We sell to small fabrication shops and van-based welders, and they keep asking for a locking C-clamp with swivel pads that one hand can work. The other hand is holding the part. They use it for tacking, drilling and gluing. Lay it round the work, squeeze, let go, and it stays shut. It has to lock on anything from thin sheet up to 75 mm thick. On plate up to 25 mm thick, the pads must land 60 mm in from the edge, and the jaws must clear a lip 30 mm high on either side of the plate.

I want at least 1.8 kN at the pads from a squeeze of no more than 300 N. Under that load, one finger of the holding hand should let it go with 80 N or less. Each pad should rock at least 15° each way, because half of what these people clamp isn't parallel. Keep it under 950 g and no longer than 310 mm with any adjustment run in, so it fits their drawers and doesn't wear the arm out. It will see weld spatter, cutting oil and damp vans, so nothing that melts.

Plan on 50,000 a year. I need it to leave the factory at about €9, finished and packed. At that price every extra piece and every machined face has to earn its place. How you make it, and who makes it, is up to you.

---

**What 1.8 kN at the pads does inside the clamp**

I size everything for 2 kN at the pads, a little over the 1.8 kN asked. The pads stand about 107 mm from the moving jaw's pivot. On thin work, the push that shuts the jaw passes only about 33 mm from that pivot. So the linkage carries 2,000 × 107 / 33, or about 6.5 kN, and the jaw's pivot about 7.3 kN. Thin work is the worst case.

**Design decisions**

1. **A toggle shuts the jaw.** A plain screw clamp would need 75 / 1.5 = 50 turns of an M10 screw to cover the range, and a second hand to turn it. Here a lever and a link straighten between the jaw and a stop in the handle. Their leverage climbs steeply as they come into line, and the strain in the arms becomes the clamping force. The middle joint passes the line by 0.7 mm, so the load itself holds the lever shut.

2. **The arms are C-shaped.** A straight arm 20 mm wide, centred on the pad's rivet, would leave a lip only 2.5 mm, because the pad's face is 12.5 mm from that rivet. The brief asks for 30 mm. The arms therefore go round a window about 105 mm high with the pads nearly closed.

3. **The jaws are 7 mm thick forgings in 42CrMo4 at 44 HRC.** The fixed jaw's back is about 22 mm wide and sees 2,000 N × 86 mm, a nominal 300 MPa. Drop forging gives the curved outline without cutting it from plate. It asks for a parting line in the middle plane, 5° of draft and rounded edges.

4. **The handle is a 2 mm pressed channel.** A forged frame with 4 mm walls would double the channel's 0.77 g/mm at the rear, and more at the deeper front. Over the handle's 179 mm that adds at least 140 g, and the clamp would pass 950 g. The channel is 42CrMo4 like the jaws, pressed soft and then hardened with the fixed jaw to 44 HRC, where it yields at about 1,250 MPa. At the corner of the braze I estimate a local peak of 980 MPa, and case-hardened 16MnCr5 would give way there, as its core yields at about 900 MPa. Its lips turn in along the rear, and its end curls into a round socket.

5. **The fixed jaw is brazed and riveted into the channel.** Raised lands leave a 0.05 mm gap to each wall (0.1 mm along the top, beside the slot that the jaw enters by) and give about 540 mm² of joint. The jaw's heel rests on the handle's back, which takes part of the tipping load.

6. **A screw sets the gap, and the link simply leans on it.** A sliding nut with a pin would add two pieces, which the cost aim argues against. The link's heel is two arcs about one centre: 7.5 mm radius on the screw's flat end, and 9 mm under the handle's flat roof. A half-sheared peg keeps the heel behind the lips. One turn moves the pads about 4.4 mm on thin work. The lead angle is only 3°, so the thread holds itself without a lock nut.

7. **The thread sits in a bush.** The socket is curled from sheet, so a thread cut straight into it would be broken by the seam. A 13 mm bush gives eight unbroken turns of M10 × 1.5, and six are still engaged at the widest setting.

8. **A small lever inside the main lever releases it.** Without it, the holding hand would have to force the main lever open. When locked, the link's hump rests on the small lever's nose, about 21 mm from its rivet, and it moves out to about 25 mm as it is lifted. The tail reaches 67 mm the other way. A finger 60 mm from the rivet has a leverage of about 2.9 at first and 2.4 at the end.

9. **The pads are folded from 1.8 mm sheet.** A plain U over the jaw would be 12 mm wide. Folding the sides back gives 24 mm and still brings the ears up close to the jaw. The jaw's round nose bears on the shoe, so the pad's rivet doesn't carry the clamping force.

10. **The pads' stops follow the jaw's swing.** The jaw turns about 49° between 0 and 86 mm, so the pads need more tilt inward than outward. The upper one has 26° and 16°, the lower one 32° and 5°. With more outward tilt, a lower pad that has flopped over would meet thick work on its edge.

11. **One rivet serves three joints.** The handle's walls and the lever's ears are both 11.7 mm across, so the same 6.35 mm rivet fits the fixed jaw and both of the moving jaw's pivots.

12. **A tension spring opens the jaw** and keeps the heel on the screw. It is a plain coil of 0.9 mm wire. A separate bent hook reaches into the jaw, so the coil needs only ordinary loops.

**How 50,000 a year get made**

- Handle, lever and release lever: blanked and pressed from strip, then pierced after forming so that the holes line up.
- Jaws: drop forged and drilled. The fixed jaw's lands are ground to thickness.
- Link: blanked from 5 mm strip, with the hole drilled.
- Bush: cold extruded from wire and pierced, then tapped after brazing.
- Pads: progressive die in DC01, a soft grade that takes the folds, then case hardened. One pad fits both jaws.
- Screw: cold headed, with thread and knurl rolled.
- Rivets: cold headed. The main and toggle rivets are case hardened, with soft tails for setting.
- Spring and hook: coiled and wire-formed.
- Finish: satin chrome on the body, chrome on the screw, nickel on the rivets, zinc on the spring and hook. Hardened plated pieces are baked against hydrogen cracking.
- Bought in: strip, bar, wire, braze metal and oil. The thread is standard metric.

**Order of assembly**

1. Curl the handle's end round the bush, slide the fixed jaw in and copper braze both in one pass.
2. Tap the bush, harden and plate the frame, and set the fixed jaw's rivet.
3. Feed the link's heel into the handle, then rivet the moving jaw in.
4. Thread the hook through the jaw and stretch the spring from the handle's tab to it.
5. Rivet the release lever into the main lever, then the main lever to jaw and link.
6. Rivet on the pads, free to rock.
7. Run the screw in, oil the joints and try the lock on a gauge block.

**Check against the brief**

- Work from thin sheet to 75 mm: met; it locks from 0 to about 86 mm.
- Reach of 60 mm past a 30 mm lip: met, about 70 mm once the clamp is on. The lever alone opens the pads by less than 20 mm, so to pass a 30 mm lip from the front the screw must first be wound out, then in again on the plate. Laying it round and squeezing with one hand is therefore missed there, and the linkage must be given a longer stroke.
- 1.8 kN from 300 N: to be tested. The parts are sized for 2 kN, and I estimate a squeeze of 245 N for that.
- Release at 80 N: missed unless the joints are well oiled. At 2 kN on the pads I estimate 78 N at a friction of 0.08, 89 N at 0.1 and 115 N at 0.15. Above about 0.27 the tail's stroke doesn't free the toggle, and the finger must push the main lever on. The places of hump and rivet leave no room for more leverage, so they must be laid out afresh before any clamp is sold, to need no more than 80 N at a friction of 0.15 and still free the toggle there with stroke to spare, as more leverage shortens the nose's lift.
- Pads rock 15° each way: missed. The lower pad has only 5° outward. The upper one has 26° and 16° in all, but lying flat on parallel work uses up part of that: about 9° is left outward on the thinnest work, and 10° inward on the thickest. Together they still take a 14° taper at the widest setting. Before any clamp is sold, the noses must be cut back to leave 15° each way from flat, and both pads kept from flopping over, as with that much tilt the upper one could also meet the work on its edge.
- Length: met, about 279 mm of the 310 mm allowed, with the screw run in.
- Mass: met, 848 g against 950 g.
- Spatter, oil and damp: all steel and plated; the plating's life is to be tested.
- €9: not costed; quotes at 50,000 a year, packing included, are needed before tooling is ordered. The pressings, bare heel, shared rivet and shared pad all serve it.

**Weak spots**

The changes called for in the check above and the list below aren't in the model yet: it still has the linkage's short stroke, the present release layout and the uncut pad noses, and it lacks a stop for the screw and anything more to keep both pads from flopping over.

- At the corner of the braze the handle's local peak of 980 MPa leaves only about a fifth of its yield in hand, and the peak is an estimate. It needs a proof load test before any clamp is sold, and a fatigue sum, as every locking repeats the peak. If either falls short, the wall there must be thickened.
- The heel's line contact will bed into the screw's end, at a pressure of about 2,400 MPa under full load. The tip's hardness isn't set yet, and must be chosen to stop that.
- At the widest opening the spring only just beats the hanging weight: about 240 N·mm against 200. The sum must be redone with the joints' friction, and the spring made stronger if it loses.
- Nothing stops the screw from being wound right out past the widest setting, so a stop must be added.

design.py (build123d, millimetres) builds the pieces and their assembly, and ends with product, the parts list, where each made piece names the folder of its shop programs. Its other words: bodies: what moves as one, the first standing still; joins: how the copies of a body hold; joints: a tree, each at 0 in the pose drawn; after: joints that move first; holds_by: the pair that keeps a setting, or hand, or load; stops: copies that meet at the end of a range; loops: pins that close a linkage; followers: pushed along until they touch; springs: their two ends; order: each copy with the way it comes from, and how far; show: about six seconds of the product at work; stands: false if it is held, hung or bolted down; set: formed after fitting; slack: loose by nature, but captive; in_place: wound, tied or threaded where it sits; yearly: how many are made in a year; spec: the ratings, loads, sizes and flows of such a product.

FILE: design.py
"""Locking C-clamp with swivel pads, 11 in."""
from bisect import bisect
from math import asin, atan2, cos, degrees, dist, hypot, radians, sin, tan

from build123d import *


# The linkage lies in XY, with the jaw's pivot at the origin and X along the screw. Corners are (x, y, radius).
TILT, PIVOT_HEIGHT = 15, 134
JAW_PIVOT, FIXED_RIVET, LEVER_PIVOT = (0, 0), (-18.5, 12), (0, -38)
UPPER_PAD, LOWER_PAD = (-108, 1), (-102, -32.5)
SCREW_Y = 5
SIDE_PLAY, PIN_PLAY, NOSE_PLAY, SEAT_PLAY, BRAZE_GAP = 0.35, 0.15, 0.05, 0.02, 0.05
THROUGH = 15

# Rivets: hole, head diameter, head height. Shanks and far heads
MAIN_RIVET, TOGGLE_RIVET, PAD_RIVET, RELEASE_RIVET = (6.5, 9.5, 3), (5.5, 8.5, 2.6), (5, 8.5, 2.6), (3, 5.5, 1.6)

# Pads
PAD_T, PAD_LENGTH, PAD_FACE, PAD_BEND = 1.8, 29, 12.5, 0.9
PAD_WIDTH = 24
EAR_WIDTH, EAR_TOP = 18, 6.5
FOLD_R = PAD_BEND + PAD_T
SHOE_HALF = PAD_WIDTH / 2 - FOLD_R

# Jaws, drop forged; the moving one has a sunk field on each side
JAW_T = 7
LAND_H, TIP_LAND_D = SIDE_PLAY - BRAZE_GAP, 11  # raised faces for the pads' ears and the handle's cheeks
EAR_INSIDE = JAW_T / 2 + 2 * SIDE_PLAY
DRAFT, JAW_EDGE, FIELD_DEPTH, FIELD_SLOPE = 5, 1, 1.5, 30
TIP_R, FIXED_TIP_OUT, MOVING_TIP_OUT = PAD_FACE - PAD_T - NOSE_PLAY, 11.5, 10.5
FIXED_TIP_IN, MOVING_TIP_IN = 9.5, 10.5  # the corners stand out further than the pad can float
FIXED_FLANKS, MOVING_FLANKS = (26, 16), (32, 5)  # inner, outer: they stop a pad while the work can still right it
TIP_HOLE = 5.5  # the pad floats in a wide hole, so that its shoe bears on the nose
SPRING_HOLE, SPRING_HOLE_D = (4, -23), 3
FIXED_ARM = [(-121, 51, 20), (-35.5, 72.5, 22), (-11.5, 31, 18), (6, 25, 4), (7, 18.5, 2)]
FIXED_ROOT = [(-4.2, 21.2, 2), (-4.2, 9, 5), (-14, 1, 6), (-27.7, 1, 4)]
FIXED_WINDOW = [(-33.5, 21, 30), (-46.5, 47.5, 11), (-105, 34.5, 10)]
MOVING_ARM = [(-95.5, -88.5, 19), (-7.5, -75, 19), (-4.5, -52.5, 9), (8.5, -43.5, 7)]
MOVING_ROOT = [(6.5, 7, 6.5), (-5, 7, 6.5), (-12, -3, 8)]
MOVING_WINDOW = [(-26.5, -8.5, 5), (-26, -56.5, 9), (-87, -67, 11)]
FIELD = [(12, -12, 0), (-8, -12, 8), (-19, -22, 10), (-19, -44, 1.5), (-15.5, -44, 1.5), (-9, -27.5, 11), (12, -29, 0)]
ROOT_LAND = [(-30.8, 18.5, 2), (-26.3, 3, 3), (-14.5, 3, 5), (-6, 10, 4), (-6, 18.5, 2)]  # brazed to the handle's cheeks

# Handle. Rows: x, back, half width, corner radius, foot of the wall, angle of the lip. Widths
SHEET = 2
CHEEK = JAW_T / 2 + SIDE_PLAY + SHEET
HANDLE_BACK, TRACK_BACK, SHOULDER_X, SOCKET_X, HANDLE_END, SOCKET_R = 20, 16, 126, 135, 146, 8.25
TRACK_R = 5.8  # leaves the roof flat where the link's heel slides
HANDLE_ROWS = [
    (-34, 21.5, CHEEK, 5, -22, 2),
    (-18, 21.2, CHEEK, 5, -22, 2),
    (-3, HANDLE_BACK, CHEEK, 5, -22, 2),
    (7, 18.7, CHEEK, 5, -22, 2),
    (26, 16.5, 6.5, 5.5, -17, 2),
    (48, TRACK_BACK, 7.7, TRACK_R, -9, 2),
    (66, TRACK_BACK, 8.5, TRACK_R, -3, 8),
    (84, TRACK_BACK, 8.5, TRACK_R, 4.5, 64),
    (SHOULDER_X, TRACK_BACK, 8.5, TRACK_R, 4.5, 64),
    (131, 15, 8.4, 7, 4.7, 76),
    (SOCKET_X, SCREW_Y + SOCKET_R, SOCKET_R, 8.1, SCREW_Y, 89),
    (HANDLE_END + 2, SCREW_Y + SOCKET_R, SOCKET_R, 8.1, SCREW_Y, 89),
]
HANDLE_SIDE = [(-28, 24, 0), (-32.7, 19.5, 3), (-24.5, -24.5, 22), (50, -3.6, 150), (HANDLE_END, -3.6, 0), (HANDLE_END, 24, 0)]
TAB_X, TAB_LENGTH, TAB_WIDTH, TAB_ANGLE, TAB_BEND = 65, 9, 3, 45, 3  # lanced for the spring
SLOT_END, SLOT_W, SLOT_R = -3, 7.8, 1.5  # where the fixed jaw passes the back
BUSH_D, BUSH_LENGTH = 12.4, 13  # carries the thread, brazed into the socket

# Lever, about its pivot in the jaw. Rows: x, back, half width, corner radius, foot. Widths
LEVER_ANGLE = -20
TOGGLE_PIVOT, RELEASE_PIVOT = (29.5, 12), (91, 12.5)
LEVER_T, LINK_T = 1.8, 5
WAIST, SEAT = LINK_T / 2 + SIDE_PLAY + LEVER_T, 7.3
LEVER_ROWS = [
    (-9, -13, CHEEK, 4.5, 24),
    (9, -8, CHEEK, 4.5, 24),
    (24, -3.5, WAIST, 4.5, 24),
    (34, -1.4, WAIST, 4.5, 24),
    (57, 1.8, SEAT, 4.5, 24),
    (86, 1.5, SEAT, 4.5, 24),
    (96, -0.3, SEAT, 4.5, 24),
    (116, -5.5, 7.5, 5, 24),
    (135, -6.8, 7.8, 5, 24),
    (159, -8.3, 7.8, 5, 24),
]
LEVER_SIDE = [(-7, -7.5, 6.5), (-7, 5.3, 6.5), (8.5, 10, 40), (34, 21.5, 40), (62, 19.3, 100), (78, 16.7, 40), (92, 17, 10),
              (112, 4.5, 40), (128, 2.3, 60), (158, -5.8, 2), (158, -14, 0), (16, -14, 0), (13, -3.6, 2)]

# Release lever, in the lever's axes
RELEASE_T = 1.5
RELEASE_HALF = SEAT - LEVER_T - SIDE_PLAY
RELEASE_ROWS = [
    (61, 8.1, RELEASE_HALF, 3.8, 24),
    (70, 10.1, RELEASE_HALF, 3.8, 24),
    (77, 10.8, RELEASE_HALF, 3.8, 24),
    (96, 3.5, RELEASE_HALF, 3.8, 24),
    (116, -2.3, RELEASE_HALF, 4, 24),
    (135, -2, 5.5, 4.5, 24),
    (147, -2.8, 5.5, 4.5, 24),
    (159, -4.6, 5.5, 4.5, 24),
]
RELEASE_SIDE = [(62, -9, 0), (62, 15.3, 2), (92, 17, 6), (104, 7.5, 20), (117, 2.8, 20), (141, 4.6, 40), (158, -1.5, 2), (158, -9, 0)]

# Toggle link, about its rivet, with X toward the screw's tip
LINK_LENGTH = 72
LINK_BODY = [(53, 3, 8), (41, 5.5, 3), (36, 0.5, 5), (28, 4.8, 8), (0, 6, 12), (-13.3, 4, 2.5), (-13.3, -1.2, 2.5),
             (4, -8.5, 20), (27.5, -10, 4), (30.2, -17.1, 4.5), (39.6, -17.7, 3), (41.7, -9.5, 5)]
# The heel: two arcs (radius, from, to) about one centre, for the screw's end and for the handle's roof
HEEL_SEAT, HEEL_TOE = (7.5, -45, -5), (TRACK_BACK - SHEET - SCREW_Y - SEAT_PLAY, 40, 110)
PEG_AT, PEG_D, PEG_H = (LINK_LENGTH - 2, 1), 6, 2  # half shear that the lips keep in

# Adjusting screw, M10 x 1.5 (ISO 261), about the flat end of its dog point
THREAD_D, PITCH = 10, 1.5
TIP_D, TIP_LENGTH = 7, 2.5
NECK_D, NECK_LENGTH = 8.9, 2  # the blank leaves room in the thread for the plating
SCREW_LENGTH, KNOB_D, KNOB_LENGTH, KNOB_EDGE = 54.5, 17.5, 8.5, 1.5
KNURL_TEETH, KNURL_ANGLE, KNURL_GROOVE = 26, 30, 0.6

# Extension spring. Its long front hook is a wire of its own, with an eye for the spring's loop
WIRE, SPRING_D = 0.9, 7
HOOK_WIRE, HOOK_R, HOOK_TAIL, HOOK_SLANT = 1, 3, 3, 19
EYE_R, EYE_NECK, EYE_WRAP = 1.5, 60, 280
HOOK_LENGTH = HOOK_R + HOOK_R / sin(radians(HOOK_SLANT))  # to the inside of the eye
HOOK_LEG = HOOK_R / tan(radians(HOOK_SLANT)) - EYE_R * (1 + 2 * sin(radians(EYE_NECK))) + HOOK_WIRE / 2
SPRING_ANCHOR = (TAB_X + 6.5, 12.5)
SPRING_LENGTH = dist(SPRING_HOLE, SPRING_ANCHOR) - HOOK_LENGTH + WIRE / 2

# Holes (place, diameter), and rivets with their grips
FIXED_HOLES = [(FIXED_RIVET, MAIN_RIVET[0]), (UPPER_PAD, TIP_HOLE)]
MOVING_HOLES = [(JAW_PIVOT, MAIN_RIVET[0]), (LEVER_PIVOT, MAIN_RIVET[0]), (LOWER_PAD, TIP_HOLE), (SPRING_HOLE, SPRING_HOLE_D)]
HANDLE_HOLES = [(JAW_PIVOT, MAIN_RIVET[0]), (FIXED_RIVET, MAIN_RIVET[0])]
LEVER_HOLES = [((0, 0), MAIN_RIVET[0]), (TOGGLE_PIVOT, TOGGLE_RIVET[0]), (RELEASE_PIVOT, RELEASE_RIVET[0])]
RELEASE_HOLES = [(RELEASE_PIVOT, RELEASE_RIVET[0])]
LINK_HOLES = [((0, 0), TOGGLE_RIVET[0])]
RIVETS = {"main": (*MAIN_RIVET, 2 * CHEEK), "toggle": (*TOGGLE_RIVET, 2 * WAIST),
          "pad": (*PAD_RIVET, 2 * (EAR_INSIDE + PAD_T)), "release": (*RELEASE_RIVET, 2 * SEAT)}
HARD, SOFT = "case-hardening steel 16MnCr5", "cold-heading steel C10C"  # the hard ones have soft tails, to be set
RIVET_STEELS = {"main": HARD, "toggle": HARD, "pad": SOFT, "release": SOFT}


def turned(point, angle, origin=(0, 0)):
    """A point or corner, turned by angle and moved to origin."""
    x, y, c, s = *point[:2], cos(radians(angle)), sin(radians(angle))
    return (origin[0] + x * c - y * s, origin[1] + x * s + y * c, *point[2:])


def heading(a, b):
    return degrees(atan2(b[1] - a[1], b[0] - a[0]))


def outline(corners):
    """A face through corners, each rounded by its radius."""
    with BuildSketch(mode=Mode.PRIVATE) as sketch:
        with BuildLine():
            Polyline([c[:2] for c in corners], close=True)
        make_face()
        for x, y, radius in corners:
            if radius:
                fillet(sketch.vertices().sort_by_distance((x, y, 0))[0], radius)
    face = sketch.face()
    return face if face.normal_at().Z > 0 else -face


def blend(rows, x):
    """The row at x, on smooth curves that don't overshoot the given rows."""
    k = min(max(bisect([r[0] for r in rows], x) - 1, 0), len(rows) - 2)
    rates = [[(v - u) / (b[0] - a[0]) for u, v in zip(a, b)] for a, b in zip(rows, rows[1:])]
    slopes = [rates[0], *([2 * p * q / (p + q) if p * q > 0 else 0 for p, q in zip(a, b)] for a, b in zip(rates, rates[1:])), rates[-1]]
    h = rows[k + 1][0] - rows[k][0]
    t = (x - rows[k][0]) / h
    return [a + (b - a) * t * t * (3 - 2 * t) + h * t * (1 - t) * (p * (1 - t) - q * t)
            for a, b, p, q in zip(rows[k], rows[k + 1], slopes[k], slopes[k + 1])]


def skin(rows, x, inset):
    """A channel's outside across x, from edge to edge, or the face that lies inset below it."""
    _, back, half, r, foot, *lip = blend(rows, x)
    up = 1 if back > foot else -1
    back -= up * inset * hypot(1, blend(rows, x + 0.5)[1] - blend(rows, x - 0.5)[1])
    half, r = half - inset, r - inset

    def flank(side):
        shoulder, end = (x, back - up * r, side * half), (x, foot, side * half)
        return [Edge.make_tangent_arc((x, back, side * (half - r)), (0, 0, side), shoulder), Edge.make_line(shoulder, end),
                *[Edge.make_tangent_arc(end, (0, -1, 0), (x, foot - half * sin(a), side * half * cos(a))) for a in map(radians, lip)]]

    return [*flank(-1)[::-1], Edge.make_line((x, back, r - half), (x, back, half - r)), *flank(1)]


def stations(rows, step=3.5):
    count = round((rows[-1][0] - rows[0][0]) / step)
    return [rows[0][0] + (rows[-1][0] - rows[0][0]) * k / count for k in range(count + 1)]


def channel(rows, thickness):
    """A pressed channel of one thickness, lofted along X."""
    sections = []
    for x in stations(rows):
        outer, inner = skin(rows, x, 0), skin(rows, x, thickness)
        rims = [Edge.make_line(outer[k] @ 1, inner[k] @ 1) for k in (0, -1)]
        sections.append(Wire([rims[0], *outer, rims[1], *inner[::-1]]))
    return Solid.make_loft(sections)


def forging(corners, tip, stock=0):
    """An arm with draft from its middle plane, rounded edges, and a land round the pad's rivet."""
    with BuildPart(mode=Mode.PRIVATE) as arm:
        extrude(outline(corners), JAW_T / 2)
        draft(arm.faces().sort_by(Axis.Z)[1:-1], Plane.XY, DRAFT)
        fillet(arm.faces().sort_by(Axis.Z)[-1].edges(), JAW_EDGE)
        with BuildSketch(Plane.XY.offset(JAW_T / 2)), Locations(tip):
            Circle(TIP_LAND_D / 2)
        extrude(amount=LAND_H + stock, taper=FIELD_SLOPE)
        mirror(about=Plane.XY)
    return arm.part


def jaw_tip(rivet, inward, out, flanks, up):
    """A round nose, with two flanks that stop the pad."""
    inner, outer = flanks
    corners = [(inward, inward * tan(radians(inner)) - TIP_R / cos(radians(inner)), 2),
               turned((0, -TIP_R / cos(radians(inner + outer) / 2), TIP_R), (inner - outer) / 2),
               (-out, out * tan(radians(outer)) - TIP_R / cos(radians(outer)), 2)]
    return [turned((x, up * y, r), TILT, rivet) for x, y, r in corners]


def heel_arc(radius, start, end):
    """The corners of an arc about the heel's centre, with a short straight at each end."""
    centre = (LINK_LENGTH, 0)
    return [turned((radius, -1, 2), start, centre), turned((radius / cos(radians(end - start) / 2), 0, radius), (start + end) / 2, centre),
            turned((radius, 1, 2), end, centre)]


FIXED_OUTLINE = jaw_tip(UPPER_PAD, FIXED_TIP_IN, FIXED_TIP_OUT, FIXED_FLANKS, 1) + FIXED_ARM + FIXED_ROOT + FIXED_WINDOW
MOVING_OUTLINE = jaw_tip(LOWER_PAD, MOVING_TIP_IN, MOVING_TIP_OUT, MOVING_FLANKS, -1) + MOVING_ARM + MOVING_ROOT + MOVING_WINDOW
LINK_OUTLINE = LINK_BODY + heel_arc(*HEEL_SEAT) + heel_arc(*HEEL_TOE)


def fixed_jaw_forging(stock=0):
    with BuildPart(mode=Mode.PRIVATE) as jaw:
        add(forging(FIXED_OUTLINE, UPPER_PAD, stock))
        land = extrude(Pos(0, 0, JAW_T / 2) * outline(ROOT_LAND), LAND_H + stock, taper=FIELD_SLOPE)
        mirror(land, Plane.XY)
    return jaw.part


def moving_jaw_forging():
    with BuildPart(mode=Mode.PRIVATE) as jaw:
        add(forging(MOVING_OUTLINE, LOWER_PAD))
        floor = Pos(0, 0, JAW_T / 2 - FIELD_DEPTH) * outline(FIELD)
        field = extrude(floor, FIELD_DEPTH + 1, taper=-FIELD_SLOPE, mode=Mode.SUBTRACT)
        mirror(field, Plane.XY, mode=Mode.SUBTRACT)
    return jaw.part


def drill(holes):
    for at, diameter in holes:
        with Locations(at):
            Hole(diameter / 2)


def make_fixed_jaw():
    with BuildPart() as jaw:
        add(fixed_jaw_forging())
        drill(FIXED_HOLES)
    return jaw.part


def make_moving_jaw():
    with BuildPart() as jaw:
        add(moving_jaw_forging())
        drill(MOVING_HOLES)
    return jaw.part


def spring_tab():
    """The side view of the tab."""
    with BuildSketch(mode=Mode.PRIVATE) as tab:
        with BuildLine():
            root = JernArc((TAB_X, TRACK_BACK - SHEET / 2), (1, 0), TAB_BEND, -TAB_ANGLE)
            PolarLine(root @ 1, TAB_LENGTH - root.length, -TAB_ANGLE)
        trace(line_width=SHEET)
    return tab.sketch


def make_handle(rows=HANDLE_ROWS, side=HANDLE_SIDE):
    with BuildPart() as handle:
        add(channel(rows, SHEET))
        extrude(outline(side), THROUGH, both=True, mode=Mode.INTERSECT)
        with BuildSketch(Plane.XZ.offset(-HANDLE_BACK)), Locations((SLOT_END, 0)):
            RectangleRounded(3 * THROUGH, SLOT_W, SLOT_R, align=(Align.MAX, Align.CENTER))
        extrude(amount=2.5 * SHEET, both=True, mode=Mode.SUBTRACT)
        drill(HANDLE_HOLES)
        with Locations((TAB_X, TRACK_BACK)):  # the window that the spring's tab leaves
            Box(TAB_LENGTH, 3 * SHEET, TAB_WIDTH, align=(Align.MIN, Align.CENTER, Align.CENTER), mode=Mode.SUBTRACT)
        extrude(spring_tab(), TAB_WIDTH / 2, both=True)
    return handle.part


def make_bush():
    with BuildPart() as bush:
        with BuildSketch():
            Circle(BUSH_D / 2)
            Circle(THREAD_D / 2, mode=Mode.SUBTRACT)
        extrude(amount=BUSH_LENGTH)
    return bush.part


def make_lever():
    with BuildPart() as lever:
        add(channel(LEVER_ROWS, LEVER_T))
        extrude(outline(LEVER_SIDE), THROUGH, both=True, mode=Mode.INTERSECT)
        drill(LEVER_HOLES)
    return lever.part


def make_release_lever():
    with BuildPart() as release:
        add(channel(RELEASE_ROWS, RELEASE_T))
        extrude(outline(RELEASE_SIDE), THROUGH, both=True, mode=Mode.INTERSECT)
        drill(RELEASE_HOLES)
    return release.part


def make_link():
    with BuildPart() as link:
        extrude(outline(LINK_OUTLINE), LINK_T / 2, both=True)
        drill(LINK_HOLES)
        for z, mode in ((LINK_T / 2, Mode.ADD), (-LINK_T / 2, Mode.SUBTRACT)):
            with BuildSketch(Plane.XY.offset(z)), Locations(PEG_AT):
                Circle(PEG_D / 2)
            extrude(amount=PEG_H, mode=mode)
    return link.part


def make_pad():
    """The shoe's face lies on XY; its sides are folded back over it and raised as two ears."""
    with BuildPart() as pad:
        with BuildSketch(Plane.YZ):
            with BuildLine():
                ear, top = EAR_INSIDE + PAD_T / 2, 2 * FOLD_R - PAD_T / 2
                r = PAD_BEND + PAD_T / 2
                Line((0, PAD_T / 2), (SHOE_HALF, PAD_T / 2))
                TangentArc((SHOE_HALF, PAD_T / 2), (SHOE_HALF, top), tangent=(1, 0))
                Line((SHOE_HALF, top), (ear + r, top))
                TangentArc((ear + r, top), (ear, top + r), tangent=(-1, 0))
                Line((ear, top + r), (ear, PAD_FACE + EAR_TOP))
            trace(line_width=PAD_T)
            mirror(about=Plane.YZ)
        extrude(amount=EAR_WIDTH / 2, both=True)
        with BuildSketch(Plane.XZ):
            SlotOverall(2 * (PAD_FACE + EAR_TOP), EAR_WIDTH, rotation=90)
            with Locations((0, PAD_FACE)):
                Circle(PAD_RIVET[0] / 2, mode=Mode.SUBTRACT)
        extrude(amount=THROUGH, both=True, mode=Mode.INTERSECT)
        with BuildSketch():
            with BuildLine():
                toe = ThreePointArc((EAR_WIDTH / 2, -SHOE_HALF), (PAD_LENGTH / 2, 0), (EAR_WIDTH / 2, SHOE_HALF))
                Line(toe @ 0, toe @ 1)
            make_face()
            mirror(about=Plane.YZ)
        extrude(amount=PAD_T)
    return pad.part


def make_screw():
    with BuildPart() as screw:
        with BuildSketch(Plane.XZ):
            with BuildLine():
                r, end = TIP_D / 2, SCREW_LENGTH + KNOB_LENGTH
                Polyline((0, 0), (r, 0), (r, TIP_LENGTH), (THREAD_D / 2, TIP_LENGTH + PITCH), (THREAD_D / 2, SCREW_LENGTH - NECK_LENGTH),
                         (NECK_D / 2, SCREW_LENGTH - NECK_LENGTH), (NECK_D / 2, SCREW_LENGTH),
                         (KNOB_D / 2, SCREW_LENGTH), (KNOB_D / 2, end), (0, end), close=True)
            make_face()
        revolve(axis=Axis.Z)
        fillet(screw.edges().filter_by(GeomType.CIRCLE).group_by(SortBy.RADIUS)[-1], KNOB_EDGE)
        for hand in (1, -1):
            groove = Rot(hand * KNURL_ANGLE, 0, 0) * Rot(0, 0, 45)
            with Locations((0, 0, SCREW_LENGTH + KNOB_LENGTH / 2)), PolarLocations(KNOB_D / 2, KNURL_TEETH), Locations(groove):
                Box(KNURL_GROOVE, KNURL_GROOVE, KNOB_LENGTH, mode=Mode.SUBTRACT)
    return screw.part


def make_rivet(hole, head_d, head_h, grip):
    """As set, with a domed head at each end."""
    with BuildPart() as rivet:
        with BuildSketch(Plane.XZ):
            with BuildLine():
                r = (hole - PIN_PLAY) / 2
                TangentArc((0, grip / 2 + head_h), (head_d / 2, grip / 2), tangent=(1, 0))
                Polyline((head_d / 2, grip / 2), (r, grip / 2), (r, 0), (0, 0), (0, grip / 2 + head_h))
            make_face()
        revolve(axis=Axis.Z)
        mirror(about=Plane.XY)
    return rivet.part


def make_main_rivet():
    return make_rivet(*RIVETS["main"])


def make_toggle_rivet():
    return make_rivet(*RIVETS["toggle"])


def make_pad_rivet():
    return make_rivet(*RIVETS["pad"])


def make_release_rivet():
    return make_rivet(*RIVETS["release"])


def make_spring():
    with BuildPart() as spring:
        with BuildSketch():
            Circle(SPRING_D / 2)
            Circle(SPRING_D / 2 - WIRE, mode=Mode.SUBTRACT)
        extrude(amount=SPRING_LENGTH)
    return spring.part

def make_spring_hook():
    """A bow through the jaw's hole at the origin, a long leg, and an eye square to the bow."""
    with BuildPart() as hook:
        with BuildLine(Plane.XZ) as bow:
            tail = Line((HOOK_R + HOOK_TAIL, -HOOK_R), (HOOK_R, -HOOK_R))
            turn = JernArc(tail @ 1, (-1, 0), HOOK_R, -180 - HOOK_SLANT)
            PolarLine(turn @ 1, HOOK_LEG, -HOOK_SLANT)
        leg = bow.wire()
        with BuildLine(Plane(leg @ 1, x_dir=leg % 1, z_dir=(leg % 1).cross(Vector(0, 1, 0)))) as eye:
            JernArc((0, 0), (1, 0), EYE_R, -EYE_NECK)
            JernArc(turned((0, EYE_R), -EYE_NECK, (0, -EYE_R)), turned((1, 0), -EYE_NECK), EYE_R, EYE_WRAP)
        with BuildSketch(Plane(leg @ 0, z_dir=leg % 0)):
            Circle(HOOK_WIRE / 2)
        sweep(path=Wire(bow.edges() + eye.edges()))
    return hook.part


KNEE = turned(TOGGLE_PIVOT, LEVER_ANGLE, LEVER_PIVOT)
LINK_ANGLE = degrees(asin((SCREW_Y - KNEE[1]) / LINK_LENGTH))
HEEL = turned((LINK_LENGTH, 0), LINK_ANGLE, KNEE)
RELEASE_AT = turned(RELEASE_PIVOT, LEVER_ANGLE, LEVER_PIVOT)
SCREW_AT = (HEEL[0] + HEEL_SEAT[0] + SEAT_PLAY, SCREW_Y)
SPRING_ANGLE = heading(SPRING_HOLE, SPRING_ANCHOR)

SPRING_START = turned((-SPRING_LENGTH, 0), SPRING_ANGLE, SPRING_ANCHOR)


def place(point=(0, 0), angle=0):
    """From the linkage's plane into the product's axes."""
    return Pos(0, 0, PIVOT_HEIGHT) * Rot(90, 0, 0) * Rot(0, 0, -TILT) * Pos(*point) * Rot(0, 0, angle)


def spot(point):
    return list(place(point).position)


def way(angle):
    return [cos(radians(angle - TILT)), 0, sin(radians(angle - TILT))]


if __name__ == "__main__":
    pad, main_rivet, pad_rivet = make_pad(), make_main_rivet(), make_pad_rivet()
    on_rivet, lengthwise = Rot(-90, 0, 0) * Pos(0, 0, -PAD_FACE), Rot(0, 90, 0)
    assembly = Compound(children=[
        place() * make_handle(),  # Handle-1
        place((HANDLE_END - BUSH_LENGTH, SCREW_Y)) * lengthwise * make_bush(),  # Bush-1
        place() * make_fixed_jaw(),  # Fixed jaw-1
        place() * make_moving_jaw(),  # Moving jaw-1
        place(LEVER_PIVOT, LEVER_ANGLE) * make_lever(),  # Lever-1
        place(LEVER_PIVOT, LEVER_ANGLE) * make_release_lever(),  # Release lever-1
        place(KNEE, LINK_ANGLE) * make_link(),  # Link-1
        place(SCREW_AT) * lengthwise * make_screw(),  # Screw-1
        place(SPRING_START, SPRING_ANGLE) * lengthwise * Rot(0, 0, 180) * make_spring(),  # Spring-1
        place(SPRING_HOLE, SPRING_ANGLE) * make_spring_hook(),  # Spring hook-1
        place(UPPER_PAD, TILT) * on_rivet * pad,  # Pad-1
        place(LOWER_PAD, TILT + 180) * on_rivet * pad,  # Pad-2
        *[place(at) * main_rivet for at in (FIXED_RIVET, JAW_PIVOT, LEVER_PIVOT)],  # Main rivet
        *[place(at) * pad_rivet for at in (UPPER_PAD, LOWER_PAD)],  # Pad rivet
        place(KNEE) * make_toggle_rivet(),  # Toggle rivet-1
        place(RELEASE_AT) * make_release_rivet(),  # Release rivet-1
    ])

LOCKED, OPEN = -35.2, 9.8  # the toggle's stops: 2 degrees past its dead centre, and wide open
PRESSED, RAISED = -1.7, 9.5  # the release lever's tail
TIGHTEST, SHUT, CLEAR, WIDEST = -660, 240, 450, 8280  # turn of the screw: SHUT locks on 0 mm, CLEAR on 3 mm, WIDEST on 86 mm
UPPER_TILT, LOWER_TILT = [-FIXED_FLANKS[1], FIXED_FLANKS[0]], [-MOVING_FLANKS[0], MOVING_FLANKS[1]]
HOOK_SWING = [-55, 10]  # the spring keeps the hook in line as the jaw turns
CLAMP_FORCE = 2000
ACROSS = [0, -1, 0]
THREAD = {"d": THREAD_D, "pitch": PITCH}
product = {
    "name": "Locking C-clamp with swivel pads",
    "yearly": 50000,
    "stands": False,
    "pieces": {
        # Lips and socket are curled shut once the bush is in; the brazed frame is then hardened and plated as one
        "Handle": {"folder": "handle", "material": "alloy steel 42CrMo4", "finish": "satin chrome", "set": True},
        "Bush": {"folder": "bush", "material": "cold-heading steel C10C", "finish": "satin chrome",
                 "threads": [{"male": False, **THREAD, "from": [0, 0, 0], "to": [0, 0, BUSH_LENGTH]}]},
        "Fixed jaw": {"folder": "fixed_jaw", "material": "alloy steel 42CrMo4", "finish": "satin chrome"},
        "Moving jaw": {"folder": "moving_jaw", "material": "alloy steel 42CrMo4", "finish": "satin chrome"},
        "Lever": {"folder": "lever", "material": "steel C45", "finish": "satin chrome"},
        "Release lever": {"folder": "release_lever", "material": "steel C45", "finish": "satin chrome"},
        "Link": {"folder": "link", "material": "steel C45", "finish": "satin chrome"},
        "Screw": {"folder": "screw", "material": "bolt steel 23MnB4", "finish": "chrome",
                  "threads": [{"male": True, **THREAD, "from": [0, 0, TIP_LENGTH], "to": [0, 0, SCREW_LENGTH - NECK_LENGTH]}]},
        "Spring": {"folder": "spring", "material": "spring steel", "finish": "zinc steel"},
        "Spring hook": {"folder": "spring_hook", "material": "spring steel", "finish": "zinc steel"},
        "Pad": {"folder": "pad", "material": "steel DC01", "finish": "satin chrome"},
        **{f"{name.capitalize()} rivet": {"folder": f"{name}_rivet", "material": steel, "finish": "nickel", "set": True}
           for name, steel in RIVET_STEELS.items()},
    },
    "bodies": {
        "frame": ["Handle-1", "Bush-1", "Fixed jaw-1", "Main rivet-1", "Main rivet-2"],
        "jaw": ["Moving jaw-1", "Spring-1"],  # the spring stretches from the jaw's hook to the frame's tab
        "lever": ["Lever-1", "Main rivet-3", "Toggle rivet-1", "Release rivet-1"],
        "link": ["Link-1"],
        "release": ["Release lever-1"],
        "screw": ["Screw-1"],
        "hook": ["Spring hook-1"],
        "upper pad": ["Pad-1", "Pad rivet-1"],
        "lower pad": ["Pad-2", "Pad rivet-2"],
    },
    "joins": [
        ["Bush-1", "Handle-1", "braze"], ["Fixed jaw-1", "Handle-1", "braze"],  # copper brazed in one pass through the furnace
        ["Main rivet-1", "Handle-1", "stake"], ["Main rivet-2", "Handle-1", "stake"],
        ["Main rivet-3", "Lever-1", "stake"], ["Toggle rivet-1", "Lever-1", "stake"], ["Release rivet-1", "Lever-1", "stake"],
        ["Pad rivet-1", "Pad-1", "stake"], ["Pad rivet-2", "Pad-2", "stake"],
    ],
    "joints": [
        # The pads meet at TIGHTEST, a little later with the lever wide open; past WIDEST the screw comes right out
        {"name": "adjust", "type": "screw", "on": "frame", "moves": "screw", "at": spot(HEEL), "axis": way(0), "pitch": PITCH,
         "range": [TIGHTEST, WIDEST]},
        {"name": "jaw", "type": "hinge", "on": "frame", "moves": "jaw", "at": spot(JAW_PIVOT), "axis": ACROSS},
        {"name": "lever", "type": "hinge", "on": "jaw", "moves": "lever", "at": spot(LEVER_PIVOT), "axis": ACROSS},
        # It locks at any setting, as the arms spring by some 3 mm on the work. The hand holds it only between its stops: spring and load
        # keep it on either. At the widest settings the lever meets the jaw short of OPEN
        {"name": "toggle", "type": "hinge", "on": "lever", "moves": "link", "at": spot(KNEE), "axis": ACROSS,
         "range": [LOCKED, OPEN], "after": {"adjust": CLEAR}, "holds_by": "hand"},
        {"name": "release", "type": "hinge", "on": "lever", "moves": "release", "at": spot(RELEASE_AT), "axis": ACROSS, "range": [PRESSED, RAISED]},
        {"name": "hook", "type": "hinge", "on": "jaw", "moves": "hook", "at": spot(SPRING_HOLE), "axis": ACROSS, "range": HOOK_SWING, "slack": True},
        {"name": "upper pad", "type": "hinge", "on": "frame", "moves": "upper pad", "at": spot(UPPER_PAD), "axis": ACROSS, "range": UPPER_TILT},
        {"name": "lower pad", "type": "hinge", "on": "jaw", "moves": "lower pad", "at": spot(LOWER_PAD), "axis": ACROSS, "range": LOWER_TILT},
    ],
    "stops": [{"joint": "toggle", "at": LOCKED, "between": ["Link-1", "Release lever-1"]},
              {"joint": "toggle", "at": OPEN, "between": ["Link-1", "Lever-1"]},
              *[{"joint": "release", "at": at, "between": ["Release lever-1", "Lever-1"]} for at in (PRESSED, RAISED)],
              *[{"joint": "upper pad", "at": at, "between": ["Pad-1", "Fixed jaw-1"]} for at in UPPER_TILT],
              *[{"joint": "lower pad", "at": at, "between": ["Pad-2", "Moving jaw-1"]} for at in LOWER_TILT]],
    # The heel has no pin: spring and load press it against the screw's end and the handle's roof, and it turns about its centre
    "loops": [{"between": ["link", "screw"], "type": "ball", "at": spot(HEEL), "axis": way(0)}],
    # The release lever has no spring: a finger presses its tail, and its nose lifts the link back over centre
    "followers": [{"joint": "release", "between": ["Release lever-1", "Link-1"], "toward": -1}],
    "springs": [{"copy": "Spring-1", "from": ["hook", spot(SPRING_START)], "to": ["frame", spot(SPRING_ANCHOR)]}],
    "order": [
        {"group": "frame", "steps": [
            {"put": ["Handle-1"]},
            {"put": ["Bush-1"], "from": way(0), "travel": 20},
            {"put": ["Fixed jaw-1"], "from": way(160), "travel": 50}]},  # a jig pin holds it in the furnace, its heel on the back
        {"put": ["@frame"]},
        {"put": ["Main rivet-1"], "from": ACROSS, "travel": 25},
        {"put": ["Link-1"], "path": [[6 * v for v in way(180)], [13 * v for v in way(215)], [30 * v for v in way(250)]]},  # under the tab
        {"put": ["Moving jaw-1"], "from": way(-90), "travel": 35},
        {"put": ["Main rivet-2"], "from": ACROSS, "travel": 25},
        {"put": ["Spring hook-1"], "in_place": "threaded"},
        {"put": ["Spring-1"], "from": way(-90), "travel": 30},  # looped on the tab, stretched, and looped into the eye
        {"group": "lever", "steps": [
            {"put": ["Lever-1"]},
            {"put": ["Release lever-1"], "from": way(90 + LEVER_ANGLE), "travel": 25},
            {"put": ["Release rivet-1"], "from": ACROSS, "travel": 25}]},
        {"put": ["@lever"], "from": way(-60), "travel": 40},
        {"put": ["Main rivet-3", "Toggle rivet-1"], "from": ACROSS, "travel": 25},
        {"put": ["Pad-1"], "from": way(180 + TILT), "travel": 40},
        {"put": ["Pad-2"], "from": way(180 + TILT), "travel": 40},
        {"put": ["Pad rivet-1", "Pad rivet-2"], "from": ACROSS, "travel": 25},
        {"put": ["Screw-1"], "from": way(0), "travel": 65},
    ],
    "show": [
        {"move": {"adjust": SHUT, "toggle": OPEN, "hook": -5}, "seconds": 0.7},
        {"move": {"adjust": SHUT, "toggle": LOCKED, "hook": 4, "upper pad": -7, "lower pad": -2.3}, "seconds": 1.2},
        {"move": {"adjust": SHUT, "toggle": LOCKED}, "seconds": 0.4},
        {"move": {"adjust": SHUT, "toggle": 0, "hook": -1}, "seconds": 0.8},
        {"move": {"adjust": WIDEST, "toggle": -5, "hook": -50}, "seconds": 1.6},
        {"move": {"adjust": WIDEST, "toggle": LOCKED, "hook": -45, "upper pad": 15.8, "lower pad": -28}, "seconds": 0.9},
        {"move": {"adjust": 0, "toggle": 0, "hook": 0, "upper pad": 0, "lower pad": 0}, "seconds": 1.4},
    ],
    "spec": {
        "size": [279, None, None],
        "grams": 848,
        # The jaws close freely; CLAMP_FORCE builds up only in the toggle's last degrees, from a squeeze of about 245 N
        "work": [{"drive": "adjust", "by": "finger", "out": "jaw", "travel": 45},
                 {"drive": "toggle", "by": "hand", "out": "jaw", "travel": 8}],
        "loads": [{"on": "Pad-1", "newtons": CLAMP_FORCE, "way": [0, 0, 1]}, {"on": "Pad-2", "newtons": CLAMP_FORCE, "way": [0, 0, -1]}],
    },
}
